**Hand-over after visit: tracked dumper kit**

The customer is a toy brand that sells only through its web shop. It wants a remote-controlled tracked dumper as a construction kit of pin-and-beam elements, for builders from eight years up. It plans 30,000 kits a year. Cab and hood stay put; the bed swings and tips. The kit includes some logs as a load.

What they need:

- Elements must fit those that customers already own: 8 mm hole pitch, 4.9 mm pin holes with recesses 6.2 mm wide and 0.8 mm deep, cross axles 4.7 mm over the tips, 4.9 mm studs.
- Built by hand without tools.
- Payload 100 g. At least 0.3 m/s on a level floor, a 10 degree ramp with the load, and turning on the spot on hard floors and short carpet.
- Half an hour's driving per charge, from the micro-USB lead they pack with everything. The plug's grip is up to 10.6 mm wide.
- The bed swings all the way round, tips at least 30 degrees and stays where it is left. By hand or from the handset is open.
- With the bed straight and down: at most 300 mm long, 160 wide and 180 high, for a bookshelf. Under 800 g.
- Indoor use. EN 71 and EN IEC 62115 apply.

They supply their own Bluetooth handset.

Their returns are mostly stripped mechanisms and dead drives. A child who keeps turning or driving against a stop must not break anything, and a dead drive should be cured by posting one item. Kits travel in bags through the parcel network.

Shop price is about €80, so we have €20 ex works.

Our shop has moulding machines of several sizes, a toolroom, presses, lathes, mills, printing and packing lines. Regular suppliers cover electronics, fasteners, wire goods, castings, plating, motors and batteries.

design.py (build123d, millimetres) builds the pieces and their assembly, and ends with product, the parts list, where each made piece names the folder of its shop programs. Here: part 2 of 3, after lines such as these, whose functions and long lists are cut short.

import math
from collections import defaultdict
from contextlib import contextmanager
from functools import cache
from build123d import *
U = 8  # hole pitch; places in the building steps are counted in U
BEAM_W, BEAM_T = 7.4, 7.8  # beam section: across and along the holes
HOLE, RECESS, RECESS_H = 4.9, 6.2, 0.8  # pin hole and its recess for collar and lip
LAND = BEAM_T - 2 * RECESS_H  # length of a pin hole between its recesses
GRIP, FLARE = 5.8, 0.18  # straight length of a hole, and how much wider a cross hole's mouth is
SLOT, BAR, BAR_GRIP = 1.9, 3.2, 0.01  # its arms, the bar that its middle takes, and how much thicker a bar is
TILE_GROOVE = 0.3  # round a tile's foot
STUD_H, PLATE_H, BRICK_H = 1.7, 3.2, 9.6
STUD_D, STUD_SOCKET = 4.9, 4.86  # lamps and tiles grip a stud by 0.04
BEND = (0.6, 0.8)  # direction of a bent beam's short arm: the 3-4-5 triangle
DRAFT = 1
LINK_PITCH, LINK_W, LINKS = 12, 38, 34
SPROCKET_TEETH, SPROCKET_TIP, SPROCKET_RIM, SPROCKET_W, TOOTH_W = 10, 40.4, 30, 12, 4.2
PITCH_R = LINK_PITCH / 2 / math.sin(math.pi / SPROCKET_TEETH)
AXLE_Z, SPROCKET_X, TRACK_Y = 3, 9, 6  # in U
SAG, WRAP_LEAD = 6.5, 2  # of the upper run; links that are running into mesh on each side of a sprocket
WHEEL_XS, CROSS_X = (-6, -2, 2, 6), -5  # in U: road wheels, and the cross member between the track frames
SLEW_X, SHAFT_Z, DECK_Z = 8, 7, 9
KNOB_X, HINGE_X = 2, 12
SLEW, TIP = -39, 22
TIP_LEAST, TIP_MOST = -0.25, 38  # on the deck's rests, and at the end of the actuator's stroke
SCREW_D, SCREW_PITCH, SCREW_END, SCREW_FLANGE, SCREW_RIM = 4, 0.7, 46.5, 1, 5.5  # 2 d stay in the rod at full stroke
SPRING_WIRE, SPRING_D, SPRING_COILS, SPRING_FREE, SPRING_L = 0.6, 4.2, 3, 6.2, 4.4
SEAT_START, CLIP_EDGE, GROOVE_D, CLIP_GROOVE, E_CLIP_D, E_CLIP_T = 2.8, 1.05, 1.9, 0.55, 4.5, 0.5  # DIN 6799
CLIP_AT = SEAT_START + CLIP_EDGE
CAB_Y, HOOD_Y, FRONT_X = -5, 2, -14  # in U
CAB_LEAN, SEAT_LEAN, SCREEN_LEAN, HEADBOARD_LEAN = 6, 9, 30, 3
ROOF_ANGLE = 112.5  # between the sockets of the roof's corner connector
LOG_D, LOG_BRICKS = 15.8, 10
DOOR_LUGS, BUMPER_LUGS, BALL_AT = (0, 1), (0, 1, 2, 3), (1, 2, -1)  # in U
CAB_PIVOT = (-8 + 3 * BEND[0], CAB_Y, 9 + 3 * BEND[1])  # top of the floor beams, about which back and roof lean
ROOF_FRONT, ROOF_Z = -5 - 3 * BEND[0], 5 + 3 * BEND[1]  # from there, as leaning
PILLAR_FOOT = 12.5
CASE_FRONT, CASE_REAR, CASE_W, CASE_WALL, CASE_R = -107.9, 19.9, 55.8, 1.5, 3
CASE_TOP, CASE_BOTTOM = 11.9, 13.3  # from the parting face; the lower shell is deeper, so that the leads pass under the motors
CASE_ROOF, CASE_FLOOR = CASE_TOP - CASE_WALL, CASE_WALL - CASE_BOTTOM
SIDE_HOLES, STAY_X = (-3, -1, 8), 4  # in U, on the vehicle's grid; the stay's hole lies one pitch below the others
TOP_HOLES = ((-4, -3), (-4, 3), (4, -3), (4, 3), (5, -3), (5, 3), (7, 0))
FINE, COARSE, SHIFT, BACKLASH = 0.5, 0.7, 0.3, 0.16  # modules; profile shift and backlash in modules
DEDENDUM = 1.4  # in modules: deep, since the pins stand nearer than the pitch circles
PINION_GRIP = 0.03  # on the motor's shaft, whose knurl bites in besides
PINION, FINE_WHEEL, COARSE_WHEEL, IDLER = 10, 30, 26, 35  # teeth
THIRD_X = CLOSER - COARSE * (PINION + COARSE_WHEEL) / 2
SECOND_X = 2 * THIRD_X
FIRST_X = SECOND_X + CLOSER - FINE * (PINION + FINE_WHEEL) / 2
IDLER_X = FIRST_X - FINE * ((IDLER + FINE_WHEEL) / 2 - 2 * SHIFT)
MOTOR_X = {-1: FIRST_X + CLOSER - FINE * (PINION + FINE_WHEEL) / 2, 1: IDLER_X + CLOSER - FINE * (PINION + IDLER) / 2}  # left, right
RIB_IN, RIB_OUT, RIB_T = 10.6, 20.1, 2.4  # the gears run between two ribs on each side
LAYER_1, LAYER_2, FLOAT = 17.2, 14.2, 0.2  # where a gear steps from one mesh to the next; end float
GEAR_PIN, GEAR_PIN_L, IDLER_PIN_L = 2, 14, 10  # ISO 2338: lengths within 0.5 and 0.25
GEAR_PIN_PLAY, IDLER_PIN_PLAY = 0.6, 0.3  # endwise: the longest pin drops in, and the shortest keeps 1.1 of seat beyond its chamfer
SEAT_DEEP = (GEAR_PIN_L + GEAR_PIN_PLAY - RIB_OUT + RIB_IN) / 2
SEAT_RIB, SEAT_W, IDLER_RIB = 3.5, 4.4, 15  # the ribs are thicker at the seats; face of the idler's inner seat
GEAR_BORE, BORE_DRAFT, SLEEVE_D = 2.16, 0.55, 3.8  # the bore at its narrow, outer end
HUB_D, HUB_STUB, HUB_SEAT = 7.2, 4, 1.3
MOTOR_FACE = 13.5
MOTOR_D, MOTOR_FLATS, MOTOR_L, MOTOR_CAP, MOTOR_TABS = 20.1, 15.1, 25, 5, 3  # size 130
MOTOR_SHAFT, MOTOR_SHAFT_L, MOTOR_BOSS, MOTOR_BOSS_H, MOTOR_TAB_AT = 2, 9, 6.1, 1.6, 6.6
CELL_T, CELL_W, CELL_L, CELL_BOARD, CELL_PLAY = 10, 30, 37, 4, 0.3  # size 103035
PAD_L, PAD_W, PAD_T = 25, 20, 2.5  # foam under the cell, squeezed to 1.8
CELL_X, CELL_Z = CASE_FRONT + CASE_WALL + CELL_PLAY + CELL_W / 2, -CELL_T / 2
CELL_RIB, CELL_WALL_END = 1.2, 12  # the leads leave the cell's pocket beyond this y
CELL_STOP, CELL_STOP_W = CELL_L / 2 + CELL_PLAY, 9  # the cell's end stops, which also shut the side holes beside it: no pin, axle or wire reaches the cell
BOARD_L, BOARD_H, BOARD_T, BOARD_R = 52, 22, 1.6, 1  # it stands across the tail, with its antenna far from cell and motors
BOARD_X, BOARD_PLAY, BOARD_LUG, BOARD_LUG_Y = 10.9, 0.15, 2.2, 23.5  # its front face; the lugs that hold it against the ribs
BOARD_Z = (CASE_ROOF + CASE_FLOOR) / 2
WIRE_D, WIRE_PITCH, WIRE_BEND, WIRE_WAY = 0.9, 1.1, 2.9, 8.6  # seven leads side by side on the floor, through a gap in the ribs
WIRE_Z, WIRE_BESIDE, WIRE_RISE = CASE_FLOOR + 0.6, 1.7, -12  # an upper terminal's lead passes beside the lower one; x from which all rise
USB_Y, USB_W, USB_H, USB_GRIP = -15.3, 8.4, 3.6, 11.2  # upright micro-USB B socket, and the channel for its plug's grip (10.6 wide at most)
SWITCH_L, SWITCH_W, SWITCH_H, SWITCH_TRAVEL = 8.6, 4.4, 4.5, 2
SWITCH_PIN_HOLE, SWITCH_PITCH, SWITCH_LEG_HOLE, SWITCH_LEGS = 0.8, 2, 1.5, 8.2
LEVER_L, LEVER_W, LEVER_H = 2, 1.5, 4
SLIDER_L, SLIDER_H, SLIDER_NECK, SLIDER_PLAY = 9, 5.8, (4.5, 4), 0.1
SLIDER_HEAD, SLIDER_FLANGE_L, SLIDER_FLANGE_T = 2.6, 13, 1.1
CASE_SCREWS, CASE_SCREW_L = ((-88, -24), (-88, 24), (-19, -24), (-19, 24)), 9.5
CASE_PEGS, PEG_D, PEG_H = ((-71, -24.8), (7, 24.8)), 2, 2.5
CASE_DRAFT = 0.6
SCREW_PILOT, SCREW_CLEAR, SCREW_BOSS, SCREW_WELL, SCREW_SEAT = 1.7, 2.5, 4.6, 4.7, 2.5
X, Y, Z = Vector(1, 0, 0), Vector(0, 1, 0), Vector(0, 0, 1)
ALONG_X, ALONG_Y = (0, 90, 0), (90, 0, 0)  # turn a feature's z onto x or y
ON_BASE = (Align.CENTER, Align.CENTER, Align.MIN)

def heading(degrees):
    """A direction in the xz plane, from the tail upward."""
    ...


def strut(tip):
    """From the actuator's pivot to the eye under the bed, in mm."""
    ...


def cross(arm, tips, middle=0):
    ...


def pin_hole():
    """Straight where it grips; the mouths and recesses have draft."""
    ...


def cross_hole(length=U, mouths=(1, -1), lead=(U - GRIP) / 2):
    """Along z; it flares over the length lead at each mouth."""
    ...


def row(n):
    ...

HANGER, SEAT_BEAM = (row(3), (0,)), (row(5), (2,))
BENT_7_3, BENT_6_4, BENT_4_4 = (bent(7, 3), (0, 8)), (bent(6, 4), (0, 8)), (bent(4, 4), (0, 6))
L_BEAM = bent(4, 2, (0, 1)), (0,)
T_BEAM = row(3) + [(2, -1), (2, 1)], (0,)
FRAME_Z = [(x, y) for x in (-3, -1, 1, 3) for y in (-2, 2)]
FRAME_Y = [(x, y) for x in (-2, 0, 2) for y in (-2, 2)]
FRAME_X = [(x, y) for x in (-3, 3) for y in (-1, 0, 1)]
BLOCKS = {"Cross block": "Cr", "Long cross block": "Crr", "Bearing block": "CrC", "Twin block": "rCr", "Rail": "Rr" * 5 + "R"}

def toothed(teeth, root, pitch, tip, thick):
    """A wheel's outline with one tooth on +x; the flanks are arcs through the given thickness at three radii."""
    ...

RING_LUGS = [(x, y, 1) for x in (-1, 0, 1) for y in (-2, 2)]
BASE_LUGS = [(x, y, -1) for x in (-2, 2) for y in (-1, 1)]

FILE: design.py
PILLAR_TILT = ROOF_ANGLE + CAB_LEAN - 90  # of its upper end, from the vertical


def make_screen_pillar():
    """Stands on the mouth of its lower socket, and curves back into the roof's corner connector."""
    way = heading(90 - PILLAR_TILT)
    corner = Vector(CAB_PIVOT) + heading(-CAB_LEAN) * ROOF_FRONT + heading(90 - CAB_LEAN) * ROOF_Z
    mouth = (corner - Vector(FRONT_X, CAB_Y, PILLAR_FOOT) - way * 1.5) * U
    radius = mouth.X / (1 - way.Z)
    straight, plug = mouth.Z - radius * way.X, U - 0.5
    with BuildPart() as part:
        with BuildLine():
            Line((0, 0, -plug), (0, 0, straight))
            TangentArc((0, 0, straight), mouth, tangent=Z)
            Line(mouth, mouth + way * plug)
        with BuildSketch(Plane.XY.offset(-plug)):
            Circle((BAR + BAR_GRIP) / 2)
        sweep()
    return part.part


# Plates stand on the face of the cell below their origin, and grip studs of the brick system.
PLATE_FOOT = -U / 2 + 0.05


def make_round_plate():
    with BuildPart() as part:
        with BuildSketch(Plane.XZ.shift_origin((0, 0, PLATE_FOOT))):
            r, stud, inner, top = BEAM_T / 2, STUD_D / 2, STUD_SOCKET / 2, PLATE_H + STUD_H
            Polygon((inner, 0), (r - 0.4, 0), (r - 0.4, 1.6), (r, 1.6), (r, PLATE_H), (stud, PLATE_H), (stud, top), (0, top), (0, top - 1.2), (1.2, top - 1.2), (1.2, 2), (inner, 2), align=None)
        revolve(axis=Axis.Z)
    return part.part


def make_dome_lamp():
    with BuildPart() as part:
        for r, high, mode in ((BEAM_W / 2, U, Mode.ADD), (STUD_SOCKET / 2, U - 1.3, Mode.SUBTRACT)):
            with BuildSketch(Plane.XZ.shift_origin((0, 0, PLATE_FOOT))) as half:
                Polygon((0, 0), (r, 0), (r, 2), (r - 0.1, high), (0, high), align=None)
                fillet(half.vertices().group_by(Axis.Y)[-1].sort_by(Axis.X)[-1], r - 0.4)
            revolve(axis=Axis.Z, mode=mode)
    return part.part


def tile(long, wide):
    with BuildPart() as part:
        for inset, amount in ((0, PLATE_H - TILE_GROOVE), (TILE_GROOVE, -TILE_GROOVE)):
            with BuildSketch(Plane.XY.offset(PLATE_FOOT + TILE_GROOVE)):
                with Locations(((long - 1) * U / 2, (wide - 1) * U / 2)):
                    Rectangle(long * U - 0.2 - 2 * inset, wide * U - 0.2 - 2 * inset)
            extrude(amount=amount, taper=DRAFT)
        with Locations(*[(i * U, j * U, PLATE_FOOT) for i in range(long) for j in range(wide)]):
            Cylinder(STUD_SOCKET / 2, 2, align=ON_BASE, mode=Mode.SUBTRACT)
    return part.part


def make_tile_6():
    return tile(6, 1)


def make_tile_3_2():
    return tile(3, 2)


def make_log_brick():
    r, half, wall = LOG_D / 2, BRICK_H / 2, 1.2
    with BuildPart() as part:
        with BuildSketch(Plane.XZ.rotated((0, 0, 45))):
            Polygon((0, half), (r - 0.17, half), (r, -half), (r - wall, -half), (r - wall - 0.17, half - wall), (3.38, half - wall), (3.22, -half), (0, -half), align=None)
        revolve(axis=Axis.Z)
        with BuildSketch(Plane.XY.offset(-half)):  # the skirt is notched for the studs below
            with GridLocations(U, U, 2, 2):
                Circle(HOLE / 2 - 0.03)
            with PolarLocations(r, 4, 45):
                Rectangle(4, HOLE - 0.1)
        extrude(amount=STUD_H + 0.2, mode=Mode.SUBTRACT)
        with BuildSketch(Plane.XY.offset(half)):
            with GridLocations(U, U, 2, 2):
                Circle(STUD_D / 2)
            Circle(r - 0.25, mode=Mode.INTERSECT)
        extrude(amount=STUD_H)
        add(cross_hole(BRICK_H + 0.2, lead=2), mode=Mode.SUBTRACT)
    return part.part


# ======== Drive block. Its gears lie along z, measured outward from the block's middle


def spur(teeth, module, shift):
    """Involute teeth at 20 degrees, a tooth on +x."""
    angle, r = math.radians(20), module * teeth / 2
    radii = (r + module * (shift - DEDENDUM), r + module * shift, r + module * (shift + 0.9))

    def thickness(at):
        roll = math.acos(min(r * math.cos(angle) / at, 1))
        return 2 * at * ((math.pi / 2 + 2 * shift * math.tan(angle) - BACKLASH) / teeth + math.tan(angle) - angle - math.tan(roll) + roll)

    return toothed(teeth, *radii, [thickness(at) for at in radii])


def wheel_teeth(teeth, module):
    return spur(teeth, module, -SHIFT).rotate(Axis.Z, 180 / teeth)


def gear(steps, sleeve_from, sleeve_to, bore=GEAR_BORE, draft=BORE_DRAFT):
    """Steps of (outline, from, to) on a sleeve."""
    with BuildPart() as part:
        with Locations((0, 0, sleeve_from)):
            Cylinder(SLEEVE_D / 2, sleeve_to - sleeve_from, align=ON_BASE)
        for outline, low, high in steps:
            extrude(Pos(0, 0, low) * outline, high - low, dir=Z)
        with BuildSketch(Plane.XY.offset(sleeve_to)):
            Circle(bore / 2)
        extrude(amount=sleeve_from - sleeve_to, taper=-draft, mode=Mode.SUBTRACT)
    return part.part


GEAR_IN, GEAR_OUT = RIB_IN + FLOAT, RIB_OUT - FLOAT
WHEEL_OUT = GEAR_OUT - 0.3


def make_motor_pinion():
    low = MOTOR_FACE + MOTOR_BOSS_H + 0.5
    return gear([(spur(PINION, FINE, SHIFT), low, GEAR_OUT)], low, GEAR_OUT, MOTOR_SHAFT - PINION_GRIP, draft=0)


def make_idler_gear():
    return gear([(spur(IDLER, FINE, -SHIFT), LAYER_1, WHEEL_OUT)], IDLER_RIB + FLOAT, GEAR_OUT)


def make_first_gear():
    return gear([(wheel_teeth(FINE_WHEEL, FINE), LAYER_1, WHEEL_OUT), (spur(PINION, FINE, SHIFT), LAYER_2, LAYER_1)], GEAR_IN, GEAR_OUT)


def make_second_gear():
    step = LAYER_2 + FLOAT
    return gear([(wheel_teeth(FINE_WHEEL, FINE), step, LAYER_1 - 0.3), (spur(PINION, COARSE, SHIFT), GEAR_IN, step)], GEAR_IN, GEAR_OUT)


def make_third_gear():
    step = LAYER_2 - 0.3
    return gear([(wheel_teeth(COARSE_WHEEL, COARSE), GEAR_IN, step), (spur(PINION, COARSE, SHIFT), step, GEAR_OUT)], GEAR_IN, GEAR_OUT)


def make_output_hub():
    low, stub = LAYER_1 - 0.6, RIB_IN - HUB_SEAT + FLOAT
    with BuildPart() as part:
        with BuildSketch(Plane.XZ):
            r, end = HUB_D / 2, CASE_W / 2
            Polygon((0, stub), (HUB_STUB / 2 - 0.03, stub), (HUB_STUB / 2 + 0.1, low), (r, low), (r, GEAR_OUT), (r - 0.14, end), (0, end), align=None)
        revolve(axis=Axis.Z)
        extrude(Pos(0, 0, low) * wheel_teeth(COARSE_WHEEL, COARSE), GEAR_OUT - low, dir=Z)
        with Locations((0, 0, stub)):
            Cone(1, 0.8, 2.5 * U - stub, align=ON_BASE, mode=Mode.SUBTRACT)
        with Locations((0, 0, 3 * U)):
            add(cross_hole(U, (1,), U / 2 - 0.1), mode=Mode.SUBTRACT)
    return part.part


def on_block(x, y):
    """A place on the vehicle's grid, in the block's own millimetres."""
    return (x - SPROCKET_X) * U, y * U


def case_body(height, wall=0):
    with BuildPart() as part:
        with BuildSketch():
            with Locations(((CASE_FRONT + CASE_REAR) / 2, 0)):
                RectangleRounded(CASE_REAR - CASE_FRONT - 2 * wall, CASE_W - 2 * wall, CASE_R - wall)
        extrude(amount=height - wall, taper=CASE_DRAFT)
    return part.part


def rib(x0, x1, y0, y1, high, low=0, draft=CASE_DRAFT):
    """From the parting face up into the roof, with draft."""
    grow = (high - low) * math.tan(math.radians(draft))
    with BuildPart() as part:
        for z, more in ((low, 0), (high, 2 * grow)):
            with BuildSketch(Plane.XY.offset(z)):
                with Locations(((x0 + x1) / 2, (y0 + y1) / 2)):
                    Rectangle(abs(x1 - x0) + more, abs(y1 - y0) + more)
        loft(ruled=True)
    return part.part


def gap(x0, x1, y0, y1, high):
    """What is cut from the ribs, from the parting face up to the roof."""
    return rib(x0, x1, y0, y1, high, draft=-CASE_DRAFT)


def post(d, low, high):
    with BuildPart() as part:
        with Locations((0, 0, low)):
            Cone(d / 2, d / 2 + (high - low) * math.tan(math.radians(CASE_DRAFT)), high - low, align=ON_BASE)
    return part.part


def seat(x, y0, y1, d, z=0):
    return Location((x, (y0 + y1) / 2, z), ALONG_Y) * Solid.make_cylinder(d / 2, abs(y1 - y0), Plane.XY.offset(-abs(y1 - y0) / 2))


def saddle_wells(height):
    """They core the saddles under the side holes from outside."""
    half, inner, outer = BEAM_W / 2 - CASE_WALL, RIB_OUT + RIB_T, CASE_W / 2 - CASE_WALL - 0.2
    return [rib(x - half, x + half, s * inner, s * outer, height + 1, BEAM_W / 2) for x in (on_block(h, 0)[0] for h in SIDE_HOLES) for s in (-1, 1)]


def usb_channel(height):
    return rib(CASE_REAR - CASE_WALL, CASE_REAR + 1, USB_Y - USB_GRIP / 2, USB_Y + USB_GRIP / 2, height + 1)


def rear_windows():
    """For the slider's neck, whose travel the ends stop, and for the charging socket."""
    length, high = SLIDER_NECK
    with BuildPart() as way:
        with Locations((CASE_REAR - CASE_WALL / 2, 0, 0)):
            Box(CASE_WALL + 0.2, length + SWITCH_TRAVEL + 2 * SLIDER_PLAY, high + 2 * SLIDER_PLAY)
        with Locations((CASE_REAR - 1.5 * CASE_WALL, USB_Y, 0)):
            Box(CASE_WALL + 0.2, USB_W, USB_H)
    return way.part


CRADLE = MOTOR_FLATS / 2 + 0.15  # from a motor's axis to the ribs beside it
BULKHEAD_X, CRADLE_END = MOTOR_X[1] - CRADLE - CASE_WALL, MOTOR_X[-1] + CRADLE + CASE_WALL
PIN_END = RIB_OUT + SEAT_DEEP


@cache
def half_case(height):
    """What both shells have, drawn above the parting face: all shafts and side holes lie in that face."""
    roof, top, back = height - CASE_WALL, height - 1, MOTOR_L - MOTOR_FACE + 0.15
    ribs_end, lug_x = BOARD_X - BOARD_PLAY - 0.1, BOARD_X + BOARD_T + BOARD_PLAY
    beside_cell = [at for at, _ in (on_block(h, 0) for h in SIDE_HOLES) if at < BULKHEAD_X]
    with BuildPart() as part:
        add(case_body(height))
        add(case_body(height, CASE_WALL), mode=Mode.SUBTRACT)
        add(rib(BULKHEAD_X, BULKHEAD_X + CASE_WALL, -RIB_OUT - 1, RIB_OUT + 1, top))  # between cell and motors
        add([rib(MOTOR_X[1] + CRADLE, MOTOR_X[-1] - CRADLE, -U, U, top), rib(CRADLE_END - CASE_WALL, CRADLE_END, 1 - RIB_IN, RIB_IN - 1, top)])
        add(rib(CASE_REAR - 2 * CASE_WALL, CASE_REAR - 1, USB_Y - USB_GRIP / 2 - CASE_WALL, USB_Y + USB_GRIP / 2 + CASE_WALL, top))
        for s, x in MOTOR_X.items():
            add(rib(CASE_FRONT + 1, ribs_end, s * RIB_OUT, s * (RIB_OUT + RIB_T), top))
            add(rib(CRADLE_END - CASE_WALL + 0.1, ribs_end, s * RIB_IN, s * (RIB_IN - RIB_T), top))
            add(rib(FIRST_X - SEAT_W / 2, THIRD_X + SEAT_W / 2, s * (RIB_OUT + 1), s * (RIB_OUT + SEAT_RIB), top))
            add(rib(CRADLE_END - 1, THIRD_X + SEAT_W / 2, s * (RIB_IN - 1), s * (RIB_IN - SEAT_RIB), top))
            add(rib(x - 6.2 if s < 0 else BULKHEAD_X + 1, x + 6.2, s * (MOTOR_FACE + 0.15), s * (MOTOR_FACE + MOTOR_BOSS_H), top))
            add(rib(x - CRADLE - 0.2, x + CRADLE - 0.2, -s * back, -s * (LAYER_2 - FLOAT), top))
            add([rib(at - BEAM_W / 2, at + BEAM_W / 2, y - s * 2, y + s * 3, top) for at, y in (on_block(h, 3 * s) for h in SIDE_HOLES)])  # saddles
            add([rib(at - CELL_STOP_W / 2, at + CELL_STOP_W / 2, s * CELL_STOP, s * (RIB_OUT + 1), top) for at in beside_cell])  # these holes are blind
            with BuildSketch(Plane.XZ.offset(s * BOARD_LUG_Y)):
                Polygon((lug_x, top), (lug_x, roof - BOARD_LUG + 1), (lug_x + 1, roof - BOARD_LUG), (CASE_REAR - 1, roof - BOARD_LUG), (CASE_REAR - 1, top), align=None)
            extrude(amount=CASE_WALL / 2, both=True)
        add([rib(IDLER_X - SEAT_W / 2, IDLER_X + SEAT_W / 2, y0, y1, top) for y0, y1 in ((back + 1, IDLER_RIB), (RIB_OUT + 1, RIB_OUT + SEAT_RIB))])
        for s, x in MOTOR_X.items():
            cuts = [seat(x, s * MOTOR_FACE, s * LAYER_1, MOTOR_BOSS + 0.1), seat(x, -s * RIB_IN, -s * LAYER_1, MOTOR_BOSS + 0.1), seat(x, s * GEAR_OUT, s * 3 * U, MOTOR_SHAFT + 1)]
            cuts += [seat(g, s * (RIB_IN - SEAT_DEEP), s * PIN_END, GEAR_PIN) for g in (FIRST_X, SECOND_X, THIRD_X)]
            cuts += [seat(0, s * (RIB_IN - HUB_SEAT), s * GEAR_OUT, HUB_STUB + 0.25), seat(0, s * GEAR_OUT, s * CASE_W, HUB_D + 0.2)]
            add(cuts, mode=Mode.SUBTRACT)
            add(gap(x - 1.4, x + WIRE_BESIDE + 0.7, -s * (back - 0.5), -s * IDLER_RIB, roof), mode=Mode.SUBTRACT)  # for the terminals and their leads
            with Locations(*[Location((*on_block(h, 3 * s), 0), ALONG_Y) for h in SIDE_HOLES]):
                add(pin_hole(), mode=Mode.SUBTRACT)
        add(seat(IDLER_X, PIN_END - IDLER_PIN_L - IDLER_PIN_PLAY, PIN_END, GEAR_PIN), mode=Mode.SUBTRACT)
        add([*saddle_wells(height), usb_channel(height), rear_windows()], mode=Mode.SUBTRACT)
        with Locations(*CASE_PEGS):
            add(post(SCREW_BOSS, 0, top))
    return part.part


def make_upper_shell():
    hole_z, top = U, CASE_TOP - 1
    with BuildPart() as part:
        add(half_case(CASE_TOP))
        with Locations(*CASE_SCREWS):
            add(post(SCREW_BOSS + 0.6, 0, top))
            Cone(SCREW_PILOT / 2 + 0.05, SCREW_PILOT / 2 - 0.1, 8, align=ON_BASE, mode=Mode.SUBTRACT)
        with Locations(*CASE_PEGS):
            Cylinder(PEG_D / 2 + 0.05, 2 * PEG_H + 1, mode=Mode.SUBTRACT)
        with Locations(*[on_block(*h) for h in TOP_HOLES]):
            add(post(BEAM_W - 0.4, hole_z - LAND / 2, top))
            with Locations((0, 0, hole_z)):
                add(pin_hole(), mode=Mode.SUBTRACT)
            Cone(RECESS / 2 + 0.05, RECESS / 2, hole_z - LAND / 2, align=ON_BASE, mode=Mode.SUBTRACT)
        with GridLocations(U, 0, 3, 1):  # these ribs hold the cell down on its foam
            add(rib(CELL_X - CELL_RIB / 2, CELL_X + CELL_RIB / 2, -RIB_OUT - 1, RIB_OUT + 1, top))
    return part.part


def make_lower_shell():
    top, pocket_end, stay_x = CASE_BOTTOM - 1, CELL_X + CELL_W / 2 + CELL_PLAY, on_block(STAY_X, 0)[0]
    with BuildPart() as upturned:
        add(half_case(CASE_BOTTOM))
        with Locations(*CASE_SCREWS):
            add(post(SCREW_WELL + 2.2, 0, top))
            add(post(SCREW_WELL, SCREW_SEAT, CASE_BOTTOM), mode=Mode.SUBTRACT)
            Cylinder(SCREW_CLEAR / 2, 2 * SCREW_SEAT, mode=Mode.SUBTRACT)
        with Locations(*[(x, y, -PEG_H) for x, y in CASE_PEGS]):
            Cone(PEG_D / 2 - 0.15, PEG_D / 2, PEG_H, align=ON_BASE)
        add(gap(BULKHEAD_X - 1, CRADLE_END + 1, -WIRE_WAY / 2, WIRE_WAY / 2, -CASE_FLOOR), mode=Mode.SUBTRACT)
        add(rib(pocket_end, pocket_end + CELL_RIB, -RIB_OUT - 1, CELL_WALL_END, top))
        for s in (-1, 1):
            # A whole pin hole for the track frame's stay; the pin's lips snap into a gap behind it
            add(rib(stay_x - BEAM_W / 2, stay_x + BEAM_W / 2, s * (RIB_OUT + 2), s * (CASE_W / 2 - 1), top, U - BEAM_W / 2))
            add(gap(stay_x - 2.7, stay_x + 2.7, s * (RIB_OUT - 1), s * (3 * U - GRIP / 2 - 0.1), -CASE_FLOOR), mode=Mode.SUBTRACT)
            add([seat(stay_x, s * RIB_OUT, s * CASE_W, HOLE, U), seat(stay_x, s * (3 * U + LAND / 2), s * CASE_W, RECESS, U)], mode=Mode.SUBTRACT)
    with BuildPart() as part:
        add(upturned.part.mirror(Plane.XY))
    return part.part


def make_slider():
    """From the outer face of the rear wall, on which its head bears: a push never reaches the switch. The lamps shine through it."""
    inner = -CASE_WALL - SLIDER_PLAY
    with BuildPart() as part:
        with BuildSketch():
            with Locations((inner - SLIDER_FLANGE_T / 2, 0)):
                Rectangle(SLIDER_FLANGE_T, SLIDER_FLANGE_L)
            with Locations((SLIDER_PLAY + SLIDER_HEAD / 2, 0)):
                RectangleRounded(SLIDER_HEAD, SLIDER_L, 0.6)
            with Locations(*[(SLIDER_PLAY + SLIDER_HEAD + 0.3, y * SLIDER_L / 3) for y in (-1, 1)]):
                Circle(0.8, mode=Mode.SUBTRACT)  # grooves for the fingertip
        extrude(amount=SLIDER_H / 2, both=True)
        with Locations((-CASE_WALL / 2, 0, 0)):
            Box(CASE_WALL + 2 * SLIDER_PLAY, *SLIDER_NECK)
        add(lever_pocket(), mode=Mode.SUBTRACT)
    return part.part


def lever_pocket():
    end = BOARD_X + BOARD_T + SWITCH_H + LEVER_H + 0.3 - CASE_REAR
    with BuildPart() as pocket:
        with BuildSketch(Plane.YZ.offset(end)):
            Rectangle(LEVER_L + 2 * SLIDER_PLAY, LEVER_W + 2 * SLIDER_PLAY)
        extrude(amount=-U, taper=-CASE_DRAFT)
    return pocket.part


def make_board():
    """From the middle of the switch."""
    with BuildPart() as part:
        with BuildSketch():
            with Locations((0, BOARD_Z)):
                RectangleRounded(BOARD_L, BOARD_H, BOARD_R)
            for d, pitch, holes in ((SWITCH_PIN_HOLE, SWITCH_PITCH, 3), (SWITCH_LEG_HOLE, SWITCH_LEGS, 2)):
                with GridLocations(pitch, 0, holes, 1):
                    Circle(d / 2, mode=Mode.SUBTRACT)
        extrude(amount=BOARD_T)
    return part.part


# ---- Bought parts


def make_switch():
    """Slide switch in a folded steel frame, whose two legs are soldered through the board; it slides along x."""
    with BuildPart() as part:
        Box(SWITCH_L, SWITCH_W, SWITCH_H, align=ON_BASE)
        with Locations((0, 0, SWITCH_H)):
            Box(LEVER_L + SWITCH_TRAVEL + 0.2, LEVER_W + 0.2, 2, mode=Mode.SUBTRACT)
        with Locations((0, 0, -1.2)):
            for size, pitch, count in (((0.6, 0.4), SWITCH_PITCH, 3), ((0.3, 1.1), SWITCH_LEGS, 2)):
                with GridLocations(pitch, 0, count, 1):
                    Box(*size, 3.6)
    return part.part


def make_switch_lever():
    """At the off end of its travel."""
    with BuildPart() as part:
        with Locations((-SWITCH_TRAVEL / 2, 0, SWITCH_H - 0.95)):
            Box(LEVER_L, LEVER_W, LEVER_H + 0.95, align=ON_BASE)
    return part.part

def make_motor():
    """The can's front is at z = 0."""
    with BuildPart() as part:
        for less, top, length in ((0, 0, MOTOR_L - MOTOR_CAP), (1, MOTOR_CAP - MOTOR_L, MOTOR_CAP)):
            with BuildSketch(Plane.XY.offset(top)):
                Circle((MOTOR_D - less) / 2)
                Rectangle(MOTOR_D, MOTOR_FLATS - less, mode=Mode.INTERSECT)
            extrude(amount=-length)
        fillet(part.faces().sort_by(Axis.Z)[-1].edges(), 0.9)
        Cylinder(MOTOR_BOSS / 2, MOTOR_BOSS_H, align=ON_BASE)
        Cylinder(MOTOR_SHAFT / 2 + 0.02, 2 * MOTOR_BOSS_H + 2, mode=Mode.SUBTRACT)
        with Locations((0, 0, -MOTOR_L - MOTOR_TABS / 2)):
            Cylinder(MOTOR_BOSS / 2, MOTOR_TABS / 2, align=ON_BASE)
            with GridLocations(2 * MOTOR_TAB_AT, 0, 2, 1):
                Box(0.4, 2, MOTOR_TABS)
    return part.part


def make_motor_shaft():
    with BuildPart() as part:
        with Locations((0, 0, -MOTOR_BOSS_H - 0.9)):
            Cylinder(MOTOR_SHAFT / 2, MOTOR_SHAFT_L + MOTOR_BOSS_H + 0.9, align=ON_BASE)
        chamfer(part.edges().group_by(Axis.Z)[-1], 0.2)
    return part.part


def make_cell():
    """The protection board is under tape at +y."""
    with BuildPart() as part:
        with Locations((0, -CELL_BOARD / 2, 0)):
            Box(CELL_W, CELL_L - CELL_BOARD, CELL_T)
        fillet(part.edges().filter_by(Axis.Y), 0.2 * CELL_T)
        with Locations((0, (CELL_L - CELL_BOARD) / 2, 0)):
            Box(CELL_W - 1.5, CELL_BOARD, 0.6 * CELL_T)
    return part.part


def make_e_clip():
    """Open toward -x."""
    with BuildPart() as part:
        with BuildSketch():
            Circle(E_CLIP_D / 2)
            Circle(GROOVE_D / 2, mode=Mode.SUBTRACT)
            Polygon((0, 0.8), (-0.6, 0.8), (-2.3, 1.3), (-2.3, -1.3), (-0.6, -0.8), (0, -0.8), align=None, mode=Mode.SUBTRACT)
        extrude(amount=E_CLIP_T)
    return part.part


def make_foam_pad():
    with BuildPart() as part:
        Box(PAD_W, PAD_L, PAD_T, align=ON_BASE)
    return part.part


def dowel(length):
    with BuildPart() as part:
        Cylinder(GEAR_PIN / 2, length, align=ON_BASE)
        chamfer(part.edges().filter_by(GeomType.CIRCLE), 0.2)
    return part.part


def make_gear_pin():
    return dowel(GEAR_PIN_L)


def make_idler_pin():
    return dowel(IDLER_PIN_L)


def make_case_screw():
    with BuildPart() as part:
        with BuildSketch(Plane.XZ):
            Polygon((0, -CASE_SCREW_L), (0.2, -CASE_SCREW_L), (1.1, 1.76 - CASE_SCREW_L), (1.1, 0), (2.1, 0), (2.1, 1.06), (1.4, 1.83), (0, 1.83), align=None)
        revolve(axis=Axis.Z)
        extrude(Pos(0, 0, 1) * cross(0.5, 2.2), 1, mode=Mode.SUBTRACT)
    return part.part


# ======== How elements hold each other
# Holes: R pin hole, C cross hole, S stud socket. Plugs: p end of a pin, m middle of a long pin, a axle, t stud, b bar.

SIDES = {"left": -1, "right": 1}
GRIPS = {"pR": "snap", "mR": "press", "aC": "press", "bC": "press", "tS": "press"}


def beam_ports(cells, crossed=()):
    return [("C" if i in crossed else "R", (*cell, 0)) for i, cell in enumerate(cells)]


def shank_ports(kinds):
    return [(kind, (0, 0, i + part)) for i, kind in enumerate(kinds) for part in ((-0.5, -0.25, 0, 0.25) if kind == "a" else (0,))]


def socket_ports(eye_kind, *angles):
    return [(eye_kind, (0, 0, 0))] + [("C", (heading(a).X, heading(a).Z, 0)) for a in angles]


PORTS = {
    **{f"Beam {n}": beam_ports(row(n)) for n in (1, 2, 3, 5, 7, 9, 13, 15)},
    **{name: beam_ports(*shape) for name, shape in (("Hanger", HANGER), ("Seat beam", SEAT_BEAM), ("L beam", L_BEAM), ("T beam", T_BEAM))},
    **{f"Bent beam {name}": beam_ports(*shape) for name, shape in (("7 3", BENT_7_3), ("6 4", BENT_6_4), ("4 4", BENT_4_4))},
    "Thin beam": beam_ports(row(5), (0, 4)),
    "Frame": beam_ports(FRAME_X + FRAME_Y + FRAME_Z),
    **{name: [(hole.upper(), (i, 0, 0)) for i, hole in enumerate(holes)] for name, holes in BLOCKS.items()},
    "Tee block": beam_ports([(0, 1), (-1, 0), (0, 0), (1, 0)], (0,)),
    "End connector": socket_ports("R", 0),
    "Through connector": socket_ports("R", 0, 180),
    "Angle connector": socket_ports("R", 0, ROOF_ANGLE),
    "Cross connector": socket_ports("C", 0),
    "Eye axle": [("R", (0, 0, 0)), ("a", (1, 0, 0))],
    "Eye pin": [("R", (0, 0, 0)), ("p", (1, 0, 0))],
    "Elbow": [("C", (1, 0, 0)), ("C", (0, 1, 0))],
    **{name: shank_ports("C") for name in ("Bush", "Half bush", "Tooth", "Long tooth", "Gear 12", "Gear 20", "Bevel gear", "Sprocket")},
    **{name: shank_ports(kinds) for name, kinds in (("Pin", "pp"), ("Smooth pin", "pp"), ("Long pin", "pmp"))},
    **{name: shank_ports(kinds) for name, kinds in (("Axle pin", "pa"), ("Long axle pin", "paa"), ("Double axle pin", "pma"), ("Half pin", "pt"), ("Ball pin", "p"))},
    **{name: shank_ports(kinds) for name, kinds in (("Joiner 2", "CC"), ("Joiner 3", "CCC"), ("Stop axle", "a" * 8), ("Road wheel", "R"), ("Actuator rod", "R"))},
    **{f"Axle {n}": shank_ports("a" * n) for n in (2, 3, 4, 5, 6, 7, 9, 12)},
    "Screen pillar": [("b", (0, 0, -0.5))],
    "Turntable ring": [("R", cell) for cell in RING_LUGS],
    "Turntable base": [("C", cell) for cell in BASE_LUGS],
    "Hood fairing right": [("R", (0, 0, 0)), ("R", BALL_AT)],
    "Hood fairing left": [("R", (0, 0, 0))],
    **{f"Door {side}": [("R", (0, s * k, 0)) for k in DOOR_LUGS] for side, s in SIDES.items()},
    **{f"Bumper fairing {side}": [("R", (0, -s * k, 0)) for k in BUMPER_LUGS] for side, s in SIDES.items()},
    "Round plate": shank_ports("S"),
    "Dome lamp": shank_ports("S"),
    "Tile 6": [("S", (i, 0, 0)) for i in range(6)],
    "Tile 3 2": [("S", (i, j, 0)) for i in range(3) for j in range(2)],
    "Output hub": [("C", (0, 0, 3))],
    **{f"{half} shell": [("R", (x - SPROCKET_X, 3 * s, 0)) for x in SIDE_HOLES for s in (-1, 1)] for half in ("Upper", "Lower")},
}
PORTS["Upper shell"] += [("R", (x - SPROCKET_X, y, 1)) for x, y in TOP_HOLES]
PORTS["Lower shell"] += [("R", (STAY_X - SPROCKET_X, y, -1)) for y in (-3, 3)]

# ======== The building steps. Each put() is one step of the order of assembly

PLACES, SHAPE, COLOUR = defaultdict(list), {}, {}  # by piece name
BODIES, JOINS, ORDER = defaultdict(list), [], []
JOINTS, COUPLES, LOOPS, STOPS, SPRINGS = [], [], [], [], []
PLUGS, HOLES = [], defaultdict(list)
NOW = {"frame": Location(), "unit": U, "body": "chassis", "steps": ORDER}
REACH = 40 * U  # from this far off, a piece is clear of the model


@contextmanager
def changed(**state):
    before = dict(NOW)
    NOW.update(state)
    yield
    NOW.update(before)


def spot(cell):
    return (NOW["frame"] * Pos(Vector(cell) * NOW["unit"])).position


def way(direction):
    return (NOW["frame"] * Pos(Vector(direction))).position - NOW["frame"].position


def listed(vector):
    return [round(v, 4) + 0 for v in vector]


def counted_from(cell, turn=(0, 0, 0), unit=U):
    """Cells are counted from this one, along turned axes."""
    return changed(frame=NOW["frame"] * Location(Vector(cell) * NOW["unit"], turn), unit=unit)


def body(name):
    return changed(body=name)


def step(copies, come, **more):
    """come is the side that the copies come from, or a list of moves from their place outward."""
    if isinstance(come, list):
        more["path"] = [listed(way(move) * NOW["unit"]) for move in come]
    elif come:
        more.update({"from": listed(way(come)), "travel": REACH})
    NOW["steps"].append({"put": copies, **more})


@contextmanager
def group(name, come, **more):
    """Built aside, then put on as one."""
    steps = []
    with changed(steps=steps):
        yield
    NOW["steps"].append({"group": name, "steps": steps})
    step(["@" + name], come, **more)


def lay(shape, colour, cell, axis=Z, along=None):
    """One copy: its own z lies on axis, and its own x on along."""
    name = f"{shape} {colour}".strip()
    along = along or (Y if abs(axis.X) > 0.99 else X)
    place = Plane(spot(cell), x_dir=way(along), z_dir=way(axis)).location
    PLACES[name].append(place)
    SHAPE[name], COLOUR[name] = shape, colour
    copy = f"{name}-{len(PLACES[name])}"
    BODIES[NOW["body"]].append(copy)
    for kind, port in PORTS.get(shape, ()):
        at = tuple(round(v, 1) for v in (place * Pos(Vector(port) * U)).position)
        (HOLES[at] if kind.isupper() else PLUGS).append((copy, kind, NOW["body"], at))
    return copy


def put(shape, colour, cells, come=None, axis=Z, along=None):
    copies = [lay(shape, colour, cell, axis, along) for cell in (cells if isinstance(cells, list) else [cells])]
    step(copies, come)
    return copies if isinstance(cells, list) else copies[0]


def push(shape, colour, cells, axis, along=None):
    """Pins and axles go in first cell foremost."""
    return put(shape, colour, cells, axis, axis, along)


def hinge(name, on, cell, axis, **more):
    JOINTS.append({"name": name, "type": "hinge", "on": on, "moves": name, "at": listed(spot(cell)), "axis": listed(way(axis)), **more})
    return body(name)


def meshes(follows, drive, ratio, *between):
    COUPLES.append({"follows": follows, "drive": drive, "ratio": ratio, "between": list(between)})


def grips():
    pairs = {(plug, hole): GRIPS[kind + takes] for plug, kind, owner, at in PLUGS for hole, takes, other, _ in HOLES[at] if kind + takes in GRIPS and (owner == other or kind == "p")}
    return [[*pair, how] for pair, how in pairs.items()]


def gear_train(side, s):
    """Motor, four stages and the output hub of one track. Each wheel rolls down into mesh with the pinion before it."""
    out, x = s * Y, MOTOR_X[s]
    with group(f"{side} motor", Z):
        can = lay("Motor", "", (x, s * MOTOR_FACE, 0), out, Z)
        with hinge(f"{side} rotor", "chassis", (x, s * MOTOR_FACE, 0), Y):
            shaft = lay("Motor shaft", "", (x, s * MOTOR_FACE, 0), out)
            step([can, shaft], None)
            driver = push("Motor pinion", "white", (x, 0, 0), out)
    JOINS.append([driver, shaft, "press"])
    stages = [("Idler gear", IDLER_X, IDLER, IDLER)] * (s > 0) + [("First gear", FIRST_X, FINE_WHEEL, PINION), ("Second gear", SECOND_X, FINE_WHEEL, PINION)]
    stages += [("Third gear", THIRD_X, COARSE_WHEEL, PINION), ("Output hub", 0, COARSE_WHEEL, None)]
    before, drives = f"{side} rotor", PINION
    for shape, at, teeth, passes_on in stages:
        name = f"{side} {shape.lower()}" if passes_on else f"{side} sprocket"
        radius = (at - x) * teeth / (teeth + drives)
        roll = {"at": listed(spot((at - radius, 0, 0))), "axis": listed(-Y), "angle": round(math.degrees((1.3 if passes_on else HUB_D / 2) / radius))}
        with group(name + " shaft", [(1.4, 0, 0.5), Z * REACH], turn=roll):
            with hinge(name, "chassis", (at, s * LAYER_1, 0), Y):
                wheel = put(shape, "white", (at, 0, 0), None, out)
            if passes_on:
                pin, length, play = ("Idler pin", IDLER_PIN_L, IDLER_PIN_PLAY) if shape == "Idler gear" else ("Gear pin", GEAR_PIN_L, GEAR_PIN_PLAY)
                push(pin, "", (at, s * (PIN_END - length - play / 2), 0), out)
        meshes(before, name, -teeth / drives, driver, wheel)
        before, drives, driver, x = name, passes_on, wheel, at
    return can, shaft


MOTORS, SPROCKETS, ROAD_WHEELS = {}, {}, []


def drive_block():
    """All leads are plugged in while the block is open: their sockets stand above the parting face."""
    with counted_from((SPROCKET_X, 0, AXLE_Z), unit=1):
        shell = put("Lower shell", "black", (0, 0, 0))
        pad = put("Foam pad", "", (CELL_X, -CELL_BOARD / 2, CASE_FLOOR), Z)
        put("Cell", "", (CELL_X, 0, CELL_Z), Z)
        key, cap = (BOARD_X + BOARD_T, 0, 0), (CASE_REAR, -SWITCH_TRAVEL / 2, 0)
        with group("board", Z):
            board = put("Board", "", (BOARD_X, 0, 0), None, X)
            switch = lay("Switch", "", key, X)
            with hinge("switch", "chassis", key, Y, type="slide", range=[0, SWITCH_TRAVEL]):
                step([switch, lay("Switch lever", "", key, X)], X)
                put("Slider", "clear", cap, X)  # keyed on the lever, and captive in the wall
        for side, s in SIDES.items():
            MOTORS[side] = gear_train(side, s)
        put("Upper shell", "black", (0, 0, 0), Z)
        push("Case screw", "", [(x, y, -SCREW_SEAT) for x, y in CASE_SCREWS], -Z)
    JOINS.extend([[switch, board, "solder"], [pad, shell, "glue"]])


def track_frame(side, s):
    # The inner side repeats the outer, and the rear sprocket is the driven one
    out, y = s * Y, s * TRACK_Y
    with group(f"{side} track frame", out), counted_from((0, y, 0)):
        put("Beam 13", "dark grey", (WHEEL_XS[0], 0, 2), None, Y)
        put("Long pin", "black", [(x, s, 2) for x in WHEEL_XS], out, -out)
        put("Long pin", "blue", [(x, s, 2) for x in (-4, -1, 1, 4)], out, -out)
        for k in (-1, 1):
            put("Hanger", "black", [(x, k, AXLE_Z) for x in WHEEL_XS], k * Y, Y, -Z)
            put("Long cross block", "grey", [(x, k, 4) for x in (-4, 4)], k * Y, X, -Z)
            put("Twin block", "grey", (-1, k, 2), k * Y)
            push("Axle 2", "red", (0, k, 2), Z)
            reach = -1 if k == s == -1 else 1
            put("Cross block", "grey", (0, k, AXLE_Z), Z, Z, reach * X)
            put("Pin", "black", [(x, k, AXLE_Z) for x in (-4, reach, 4)], k * Y, k * Y)
            put("Smooth pin", "dark grey", [(x, k, 1) for x in WHEEL_XS], k * Y, k * Y)
            for n, x in enumerate(WHEEL_XS, 1):
                ROAD_WHEELS.append(f"{side} {'outer' if k == s else 'inner'} wheel {n}")
                with hinge(ROAD_WHEELS[-1], "chassis", (x, 2 * k, 1), Y):
                    put("Road wheel", "grey", (x, 2 * k, 1), k * Y, Y)
        for end in (-1, 1):
            put("Axle pin", "blue", [(5 * end, k, 4) for k in (-1, 1)], end * X, -end * X)
        put("Beam 3", "black", (5, -1, 4), X, X, Y)
        put("Beam 7", "yellow" if s < 0 else "black", (CROSS_X, s, 4), -X, X, -out)  # half of the cross member
        put("Long pin", "black", [(STAY_X + x, 0, 2) for x in (-1, 1)], -out, -out)
        put("Beam 3", "black", (STAY_X - 1, -2 * s, 2), -out, Y)  # the stay
        push("Axle 5", "grey", [(x, -2 * s, AXLE_Z) for x in WHEEL_XS], out)
        put("Beam 9", "black", [(x, -2 * s, AXLE_Z) for x in (-SPROCKET_X, 1)], -out, Y)
        wheels = []
        for name, x, shaft, first in (("idler", -SPROCKET_X, ("Axle 5", "yellow"), -2), ("sprocket", SPROCKET_X, ("Axle 6", "brown"), -3)):
            with hinge(f"{side} idler", "chassis", (x, 0, AXLE_Z), Y) if x < 0 else body(f"{side} sprocket"), group(f"{side} {name}", out):
                put(*shaft, (x, s * first, AXLE_Z), None, out)
                wheels.append(put("Sprocket", "black", (x, 0, AXLE_Z), out, out, Z))
                for k in (-1, 1):
                    put("Bush", "red", (x, k, AXLE_Z), k * Y, Y)
        put("Beam 9", "black", [(x, 2 * s, AXLE_Z) for x in (-SPROCKET_X, 1)], out, Y)
        push("Pin", "black", [(x, -2 * s, AXLE_Z) for x in SIDE_HOLES] + [(STAY_X, -2 * s, 2)], -out)
    SPROCKETS[side] = wheels[1]
    return wheels


def cross_member():
    """A splice ties the two frames' front beams together: its pins take the tracks' moment in shear"""
    push("Pin", "black", [(CROSS_X, y, 4) for y in (-3, -1, 1, 3)], -X)
    put("Beam 7", "black", (CROSS_X - 1, -3, 4), -X, X, Y)


def track(side, s, wheels):
    """Hinge points from the front of the upper run, tailward and round."""
    run, half, centre = LINKS // 2 - SPROCKET_TEETH // 2, SPROCKET_X * U, AXLE_Z * U
    points = []
    for end, sag in ((1, SAG), (-1, 0)):
        a, b = (Vector(k * end * half, 0, centre + end * PITCH_R) for k in (-1, 1))
        line = Edge.make_three_point_arc(a, (a + b) / 2 - Z * sag, b) if sag else Edge.make_line(a, b)
        points += [line @ (i / run) for i in range(run)]
        points += [Vector(end * half, 0, centre) + heading(90 - 360 * i / SPROCKET_TEETH) * end * PITCH_R for i in range(SPROCKET_TEETH // 2)]
    links, wrapped = [], []
    with counted_from((0, s * TRACK_Y, 0), unit=1):
        for a, b in zip(points, points[1:] + points[:1]):
            along = (b - a).normalized()
            links.append(put("Track link", "black", (a + b) / 2, [along.cross(Y) * U, s * Y * REACH], along.cross(Y), along))
            if abs(a.X + b.X) / 2 > half - WRAP_LEAD * LINK_PITCH:
                wrapped.append(links[-1])
    JOINS.extend([a, b, "snap"] for a, b in zip(links, links[1:] + links[:1]))
    COUPLES.extend({"follows": f"{side} idler", "drive": f"{side} sprocket", "between": wheels, "belt": link} for link in wrapped)


def bolsters():
    """The cross members on top of the drive block, and the rear half of the slew shaft."""
    push("Long pin", "black", [(x, y, 4) for x in (-4, 5) for y in (-3, 3)], Z)
    push("Pin", "black", (7, 0, 4), Z)
    put("Beam 7", "black", (-4, -3, 5), Z, Z, Y)
    put("Beam 2", "black", [(4, y, 5) for y in (-3, 3)], Z)
    push("Double axle pin", "black", [(4, y, 4) for y in (-3, 3)], Z)
    put("Beam 5", "black", (7, -2, 5), Z, Z, Y)
    push("Long pin", "black", [(7, y, 5) for y in (-2, 2)], Z)
    put("Eye axle", "grey", [(7, y, 6) for y in (-2, 2)], Z)
    push("Bush", "black", [(8, y, 6) for y in (-2, 2)], X)
    with group("rear bolster", Z):
        put("Beam 7", "black", (5, -3, 6), None, Z, Y)
        push("Axle 3", "grey", [(5, s, 5) for s in (-1, 1)], Z)
        bearing = put("Bearing block", "grey", (5, -1, SHAFT_Z), Z, Z, Y)
        put("Long cross block", "grey", [(5, s, 5) for s in (-1, 1)], -Z, Z, -X)
        for s in (-1, 1):
            push("Pin", "black", [(x, s, 5) for x in (3, 4)], s * Y)
            put("Beam 7", "dark grey", (-2, 2 * s, 5), s * Y, Y)
    with body("slew knob"), group("slew pinion", -X):
        brake = put("Long axle pin", "black", (5, 0, SHAFT_Z), None, -X, Y)  # a friction pin: its drag keeps the slew where it is set
        pinion = put("Gear 12", "black", (4, 0, SHAFT_Z), -X, X, Z)
        put("Joiner 3", "white", (1, 0, SHAFT_Z), -X, X)
    hinge("slew knob", "chassis", (5, 0, SHAFT_Z), X, holds_by=[brake, bearing])
    push("Long pin", "blue", [(-4, y, 5) for y in (-2, -1, 1, 2)], Z)
    put("Beam 5", "grey", (-4, -2, 6), Z, Z, Y)
    put("Eye pin", "black", (-4, 0, SHAFT_Z), Z, X, -Z)
    with body("slew knob"):
        put("Axle 9", "grey", (-7, 0, SHAFT_Z), -X, X)
        put("Joiner 3", "black", (-9, 0, SHAFT_Z), -X, X)
    for side, s in SIDES.items():
        with group(f"{side} floor tie", Z):
            put("End connector", "black", (-4, 3 * s, 6), None, Z, -X)
            put("Axle 3", "grey", (-7, 3 * s, 6), -X, X)
            put("Beam 1", "green", (-6, 3 * s, 6), -X, X)
            put("End connector", "grey", (-8, 3 * s, 6), -X)
            push("Long pin", "blue", (-8, 3 * s, 6), Z)
            put("Beam 1", "black", (-8, 3 * s, 7), Z)
    push("Pin", "black", [(5, y, 6) for y in (-2, 2)], Z)
    return pinion


def rails():
    """Main rails, with the turntable's base and the tail lamps."""
    z = SHAFT_Z
    for side, s in SIDES.items():
        out, y = s * Y, 2 * s
        with group(f"{side} front rail", Z):
            put("Rail", "grey", (-8, y, z))
            push("Pin", "black", [(x, y, z) for x in (-5, -3, 1)], out)
            put("Beam 7", "black", (-3, 3 * s, z), out, Y)
            put("Cross block", "yellow", (-4, 3 * s, z), out, Z, -X)
            push("Axle 2", "red", (-4, 3 * s, z), Z)
            push("Bush", "black", (-4, 3 * s, z + 1), Z)
            push("Pin", "black", (0, y, z), -Z)
            put("Through connector", "dark grey", (0, y, 6), -Z)
            push("Axle 2", "red", (-1, y, 6), -X)
            push("Joiner 2", "grey", (-2, y, 6), -X)
            push("Axle 3", "tan", (1, y, 6), X)
            push("Joiner 2", "grey", (3, y, 6), X)
    with group("rear rails", Z):
        base = put("Turntable base", "grey", (SLEW_X, 0, z + 1))
        for side, s in SIDES.items():
            out, y = s * Y, 2 * s
            with group(f"{side} rear rail", out):
                put("Rail", "grey", (3, y, z))
                push("Axle pin", "black", [(SLEW_X + x, y, z) for x in (-2, 2)], -out)
                push("Pin", "black", (12, y, z), -out)
                put("End connector", "black", (12, s, z), -out, Y)
                push("Axle pin", "blue", (4, y, z), out)
                put("Cross connector", "black", (4, 3 * s, z), out, Y, -Z)
        with group("tail bar", X):
            put("Beam 13", "dark grey", (14, -6, z), None, X)
            push("Axle pin", "blue", [(14, y, z) for y in (-1, 1)], -X)
            for s in (-1, 1):
                push("Pin", "black", (14, 4 * s, z), -X)
                put("End connector", "black", (13, 4 * s, z), -X, X, -s * Y)
            for colour, y in (("orange", 6), ("red", 5)):
                push("Half pin", "grey", [(14, s * y, z) for s in (-1, 1)], X)
                push("Round plate", colour, [(15, s * y, z) for s in (-1, 1)], X)
            push("Half pin", "grey", [(14, y, z) for y in (-3, 3)], X)
            push("Round plate", "clear", [(15, y, z) for y in (-3, 3)], X)
    return base


def front_end():
    """Floor beams, bumper, lamps and slew knob."""
    z, nose = SHAFT_Z, FRONT_X - 1
    put("Beam 13", "black", [(nose, y, z) for y in (-1, 1)], Z)
    push("Pin", "black", [(x, y, z) for x in (-8, -6) for y in (-2, -1, 1, 2)] + [(x, y, z) for x in (nose, FRONT_X) for y in (-1, 1)], Z)
    put("Beam 9", "black", (-6, -3, z + 1), Z, Z, Y)
    put("Beam 13", "black", (-8, -6, z + 1), Z, Z, Y)
    put("Beam 15", "dark grey", (FRONT_X, -7, z + 1), Z, Z, Y)
    put("Beam 13", "dark grey", (nose, -6, z + 1), Z, Z, Y)
    for x in (nose, FRONT_X):
        put("Eye pin", "black", (x, 0, z), -Z, X, Z)
    with body("slew knob"), group("slew knob", -X):
        put("Stop axle", "grey", (nose - 1, 0, z), None, X)
        put("Gear 20", "black", (nose - 1, 0, z), X, X)
    for side, s in SIDES.items():
        push("Pin", "black", [(nose, s * y, z + 1) for y in (3, 4, 6)], -Z)
        put("End connector", "black", (nose, 3 * s, z), -Z, Z, -s * Y)
        put(f"Bumper fairing {side}", "yellow", (nose, 4 * s, z), -Z, -X, -Z)
        push("Half pin", "grey", (nose, 7 * s, z), Z)
        push("Dome lamp", "orange", (nose, 7 * s, z + 1), Z)
        with group(f"{side} headlamp", -Z):
            put("Long axle pin", "black", (FRONT_X, 5 * s, z + 1), None, -Z)
            put("Bush", "black", (FRONT_X, 5 * s, z), -Z)
            put("End connector", "black", (FRONT_X, 5 * s, z - 2), -Z, X, Z)
            push("Half pin", "grey", (FRONT_X, 5 * s, z - 2), -X)
            push("Round plate", "clear", (nose, 5 * s, z - 2), -X)


def hood():
    front, rear = FRONT_X, FRONT_X + 8
    with counted_from((0, HOOD_Y, 0)):
        push("Pin", "black", [(front, 0, 8), (rear, -2, 8), (rear, 2, 8)], Z)
        with group("hood", Z):
            put("Frame", "grey", (front, 0, 11), None, X)
            for z, colour in ((9.75, "grey"), (10.75, "grey"), (11.75, "yellow")):
                put("Half bush", colour, [(front, y, z) for y in (-2, 2)], -X)
                put("Thin beam", "grey", (front, -2, z + 0.5), -X, Z, Y)
            push("Axle 5", "grey", [(front, y, 9) for y in (-2, 2)], Z)
            push("Half pin", "grey", (front, 0, 13), Z)
            push("Round plate", "red", (front, 0, 14), Z)
            for y, colour in ((-3, "black"), (1, "grey"), (3, "black")):
                with group(f"hood sill {y + 3}", X):
                    put("Beam 7", "black", (front + 1, y, 10))
                    for x, end in ((front + 1, -X), (rear - 1, X)):
                        push("Pin", "black", (x, y, 10), -Z)
                        put("Eye pin", colour, (x, y, 9), -Z, Z, end)
            for xs, up in (((2, 4, 6), 1), ((3, 5), -1)):  # the engine's exhaust pipes
                push("Axle pin", "blue", [(front + x, 1, 10) for x in xs], up * Z)
                put("Long tooth", "yellow", [(front + x, 1, 10 + up) for x in xs], up * Z, up * Z, Y)
            for side, s in SIDES.items():
                push("Pin", "black", (front, s, 13), X)
                put(f"Hood fairing {side}", "dark grey", (front + 1, s, 13), [X * 1.1, Z * 40])
            push("Ball pin", "black", Vector(front + 1, 1, 13) + BALL_AT, Z)
            with group("hood rear frame", X):
                put("Frame", "grey", (rear, 0, 11), None, X)
                with group("hood ridge", -X):
                    put("Beam 7", "yellow", (front + 1, 0, 13), None, Y)
                    put("Long pin", "black", (rear - 1, -1, 13), -Y, Y)
                    for s in (-1, 1):
                        put("Eye pin", "black", (rear - 1, s, 13), s * Y, Y)
                push("Axle pin", "black", [(rear, y, 13) for y in (-3, 3)], -X)
                push("Bush", "black", [(rear - 1, y, 13) for y in (-3, 3)], -X)
            push("Pin", "black", [(x, 3, z) for x in (front, rear) for z in (10, 12)], Y)
            put("Beam 9", "yellow", (front, 4, 12), Y, Y)
            put("Beam 3", "yellow", [(x, 4, 9) for x in (front, rear)], Y, Y, Z)
            push("Axle pin", "blue", [(x, 4, z) for x in (front, rear) for z in (9, 11)], Y)
            with group("side guard", Y):
                put("Axle 7", "yellow", [(front + 1, 6, z) for z in (9, 11)], None, X)
                for x in range(front + 2, rear - 1):
                    if (x - front) % 2:
                        put("Beam 3", "yellow", (x, 6, 9), X, X, Z)
                    else:
                        put("Beam 1", "yellow", [(x, 6, z) for z in (9, 11)], X, X)
                put("Elbow", "yellow", [(front, 6, z) for z in (9, 11)], -X, -Z, X)
                put("Elbow", "yellow", [(rear, 6, z) for z in (9, 11)], X, Z, -X)


def seat_unit():
    put("L beam", "yellow", (-8, 1, 10), None, -Y, -X)
    push("Long pin", "black", [(x, 1, 10) for x in (-10, -9)], -Y)
    put("Beam 2", "black", [(x, 0, 10) for x in (-10, -9)], -Y, Y, Z)
    put("L beam", "yellow", (-8, -1, 10), -Y, -Y, -X)
    put("Long pin", "black", [(x, 1, 11) for x in (-10, -9)], Y, -Y)
    put("L beam", "black", (-11, 1, 11), Y, -Y)
    push("Long pin", "blue", (-8, 1, 11), -Y)
    with group("seat back", -Y), counted_from((-8, 0, 11), (0, SEAT_LEAN, 0)):
        put("Seat beam", "dark grey", (0, 0, 0), None, Y, Z)
        push("Axle 3", "grey", (0, -1, 2), Y)
        for s in (-1, 1):
            put("Long tooth", "dark grey", (0, s, 2), s * Y, s * Y, Z)
    put("L beam", "black", (-11, -1, 11), -Y, -Y)


def cab():
    pivot, arm = (CAB_PIVOT[0], 0, CAB_PIVOT[2]), Vector(BEND[0], 0, BEND[1])
    upper = lambda: counted_from(pivot, (0, CAB_LEAN, 0))
    corner, tail = Vector(ROOF_FRONT, 0, ROOF_Z), Vector(BEND[0], 0, -BEND[1])
    roof = lambda cells, y: corner + (cells, y, 0)
    push("Axle pin", "blue", [(-8, y, 8) for y in (-1, 1)], Z)
    with group("cab", Z):
        seat_unit()
        for side, s in SIDES.items():
            out = s * Y
            push("Long pin", "blue", (-11, s, 9), out)
            with group(f"{side} cab floor", out):
                put("Bent beam 6 4", "black", (-13, 2 * s, 9), None, -Y)
                put("Long pin", "black", (-10, s, 9), -out, out)
                push("Pin", "black", (-9, 2 * s, 9), -out)
                put("Long cross block", "black", (-8, s, 9), -out, Z, -X)
                put("Axle pin", "grey", Vector(pivot) + out, -out, out, arm)
                with upper():
                    put("Beam 7", "black", (0, s, -1), -out, Y, Z)
            put("Beam 2", "black", (-11, 3 * s, 9), out, Y)
            push("Pin", "blue", (-12, 2 * s, 9), out)
            push("Pin", "black", (-11, s, 10), out)
            with group(f"{side} lever", out):
                put("Cross block", "black", (-10, 2 * s, 10), None, Z, -X)
                push("Axle 4", "tan", (-10, 2 * s, 10), Z)
                push("Half bush", "yellow", (-10, 2 * s, 10.75), Z)
                push("Bush", "red", (-10, 2 * s, 13), Z)
        with upper():
            for s in (-1, 1):
                push("Axle pin", "black", (0, s, 5), s * Y, tail)
            with group("roof", Y):
                put("Bent beam 6 4", "black", roof(0, 2), None, Y)
                put("Long axle pin", "black", roof(0, 3), Y, -Y)
                push("Joiner 3", "white", roof(0, 1), -Y)
                push("Long pin", "black", roof(5, 2), -Y)
                push("Pin", "black", roof(3, 2), -Y)
                for y in (1, 0):
                    put("Beam 3", "black", roof(3, y), -Y, Y)
                push("Long pin", "black", roof(3, 0), -Y)
                put("Beam 3", "black", roof(3, -1), -Y, Y)
                push("Pin", "black", roof(5, -1), -Y)
            put("Bent beam 6 4", "black", roof(0, -2), -Y, Y)
            put("Long axle pin", "black", roof(0, -3), -Y, Y)
            push("Axle 5", "grey", [(0, -2, w) for w in (1, 3)], Y)
        for side, s in SIDES.items():
            out = s * Y
            with upper():
                push("Pin", "black", roof(2, 2 * s), out)
                with group(f"{side} door post", out):
                    put("Beam 9", "black", (-2, 3 * s, -2), None, X, Z)
                    push("Axle pin", "blue", (-2, 3 * s, 3), X)
                    push("Double axle pin", "black", (-3, 3 * s, 1), X)
                    put("Elbow", "black", [(0, 3 * s, w) for w in (1, 3)], X, s * Z, -X)
                    push("Pin", "black", (-2, 3 * s, 2), -X)
                    put(f"Door {side}", "black", (-3, 3 * s, 1), -X, out, -X)
            with group(f"{side} screen pillar", out):
                put("Elbow", "black", (FRONT_X, 3 * s, 9), None, -Y)
                put("Eye axle", "grey", (FRONT_X + 2, 3 * s, 9), X, Y, -X)
                push("Axle 2", "red", (FRONT_X, 3 * s, 10), Z)
                push("Joiner 2", "black", (FRONT_X, 3 * s, 11), Z)
                pillar = put("Screen pillar", "black", (FRONT_X, 3 * s, PILLAR_FOOT), Z)
                with upper():
                    top = put("Angle connector", "black", roof(0, 3 * s), heading(180 - ROOF_ANGLE), Y)
                    put("Eye axle", "grey", roof(2, 3 * s), X, Y, -X)
            JOINS.append([pillar, top, "press"])


def dashboard():
    x = FRONT_X
    push("Long axle pin", "blue", [(x, y, 8) for y in (-2, 2)], Z)
    put("Bush", "black", [(x, y, 9) for y in (-2, 2)], Z)
    with group("dashboard", [Z * 1.1, -X * 40]):
        put("Beam 5", "black", (x, -2, 11), None, Z, Y)
        push("Pin", "black", [(x, y, 11) for y in (-2, 2)], Z)
        put("Cross block", "black", [(x - 1, y, 12) for y in (-2, 2)], Z, Y)
        push("Axle 4", "tan", [(x, y, 10) for y in (-1, 1)], Z)
        push("Bush", "black", [(x, y, 12) for y in (-1, 1)], Z)
        put("Cross block", "black", (x, -1, 10), -Z, Z, -X)
        put("Cross block", "black", (x - 1, 1, 10), -Z, Y)
        put("Cross block", "black", [(x, y, 10) for y in (-2, 2)], -Z, Z, -X)
        push("Axle 6", "black", [(x - 1, -2.5, z) for z in (10, 12)], Y)
        for s in (-1, 1):
            push("Half bush", "black", [(x - 1, 2.75 * s, z) for z in (10, 12)], s * Y)
        with group("display", Z):
            put("Cross block", "black", (x, 1, 13))
            with counted_from((x + 1, 0, 13), (0, SCREEN_LEAN, 0)):
                push("Long axle pin", "black", (0, 1, 0), -Y)
                put("Tee block", "black", (0, 0, 1), -Y, -X, Y)
                push("Half pin", "grey", [(0, y, 1) for y in (-1, 1)], X)
                put("Tile 3 2", "white", (1, 1, 1), X, X, -Y)
            put("Cross block", "black", (x, -1, 13), -Y)


STROKE = [round(strut(tip).length - strut(TIP).length, 2) for tip in (TIP_LEAST, TIP_MOST)]
KNOB_TURN = [round(mm * 360 / SCREW_PITCH) for mm in STROKE]
KNOB_CROSS = heading(15)  # half a tooth off, so that the bevel gears mesh


def on_pivot():
    """x runs along the actuator, from the knob shaft."""
    return counted_from((KNOB_X, 0, DECK_Z), (0, -strut(TIP).get_angle(X), 0))


@contextmanager
def on_bed():
    """Cells as they are with the bed down."""
    with body("tip"), counted_from((HINGE_X, 0, DECK_Z), (0, TIP, 0)), counted_from((-HINGE_X, 0, -DECK_Z)):
        yield


def actuator():
    end = (strut(TIP).length / U, 0, 0)
    with hinge("actuator", "slew", (0, 0, 0), Y):
        barrel = put("Actuator barrel", "grey", (0, 0, 0))
    spring_at = X * (CLIP_AT + E_CLIP_T) / U
    with hinge("actuator gear", "actuator", (1, 0, 0), X), group("clutch", Z):
        wheel = put("Actuator gear", "black", (0, 0, 0), None, X)
        spring = put("Clutch spring", "", spring_at, -X, X)
    with body("clutch"):
        screw = push("Actuator screw", "", (0, 0, 0), X)
        clip = put("E clip", "", X * CLIP_AT / U, Z, X, Z)
    hinge("clutch", "actuator gear", (2, 0, 0), X, holds_by=[wheel, screw])  # the screw turns with the gear until the cone slips
    SPRINGS.append({"copy": spring, "from": ["clutch", listed(spot(spring_at))], "to": ["actuator gear", listed(spot(spring_at + X * SPRING_L / U))]})
    with hinge("actuator rod", "actuator", end, X, type="slide", range=STROKE):
        rod = put("Actuator rod", "dark grey", end, X, Y)
    with hinge("tip knobs", "actuator", (0, 0, 0), Y, range=KNOB_TURN):
        bevel = put("Bevel gear", "tan", (0, 0.75, 0), -X, Y, KNOB_CROSS)
        put("Half bush", "grey", (0, -0.75, 0), -X, Y, KNOB_CROSS)
        push("Axle 9", "grey", (0, -4, 0), Y, KNOB_CROSS)
        for s in (-1, 1):
            push("Bush", "grey", (0, 2 * s, 0), s * Y, KNOB_CROSS)
    JOINS.extend([[rod, barrel, "snap"], [clip, screw, "snap"]])
    LOOPS.append({"between": ["actuator rod", "tip"], "at": listed(spot(end)), "axis": listed(way(Y))})
    meshes("actuator gear", "tip knobs", -1, wheel, bevel)
    meshes("actuator rod", "actuator gear", -SCREW_PITCH / 360, rod, screw)
    return barrel, rod
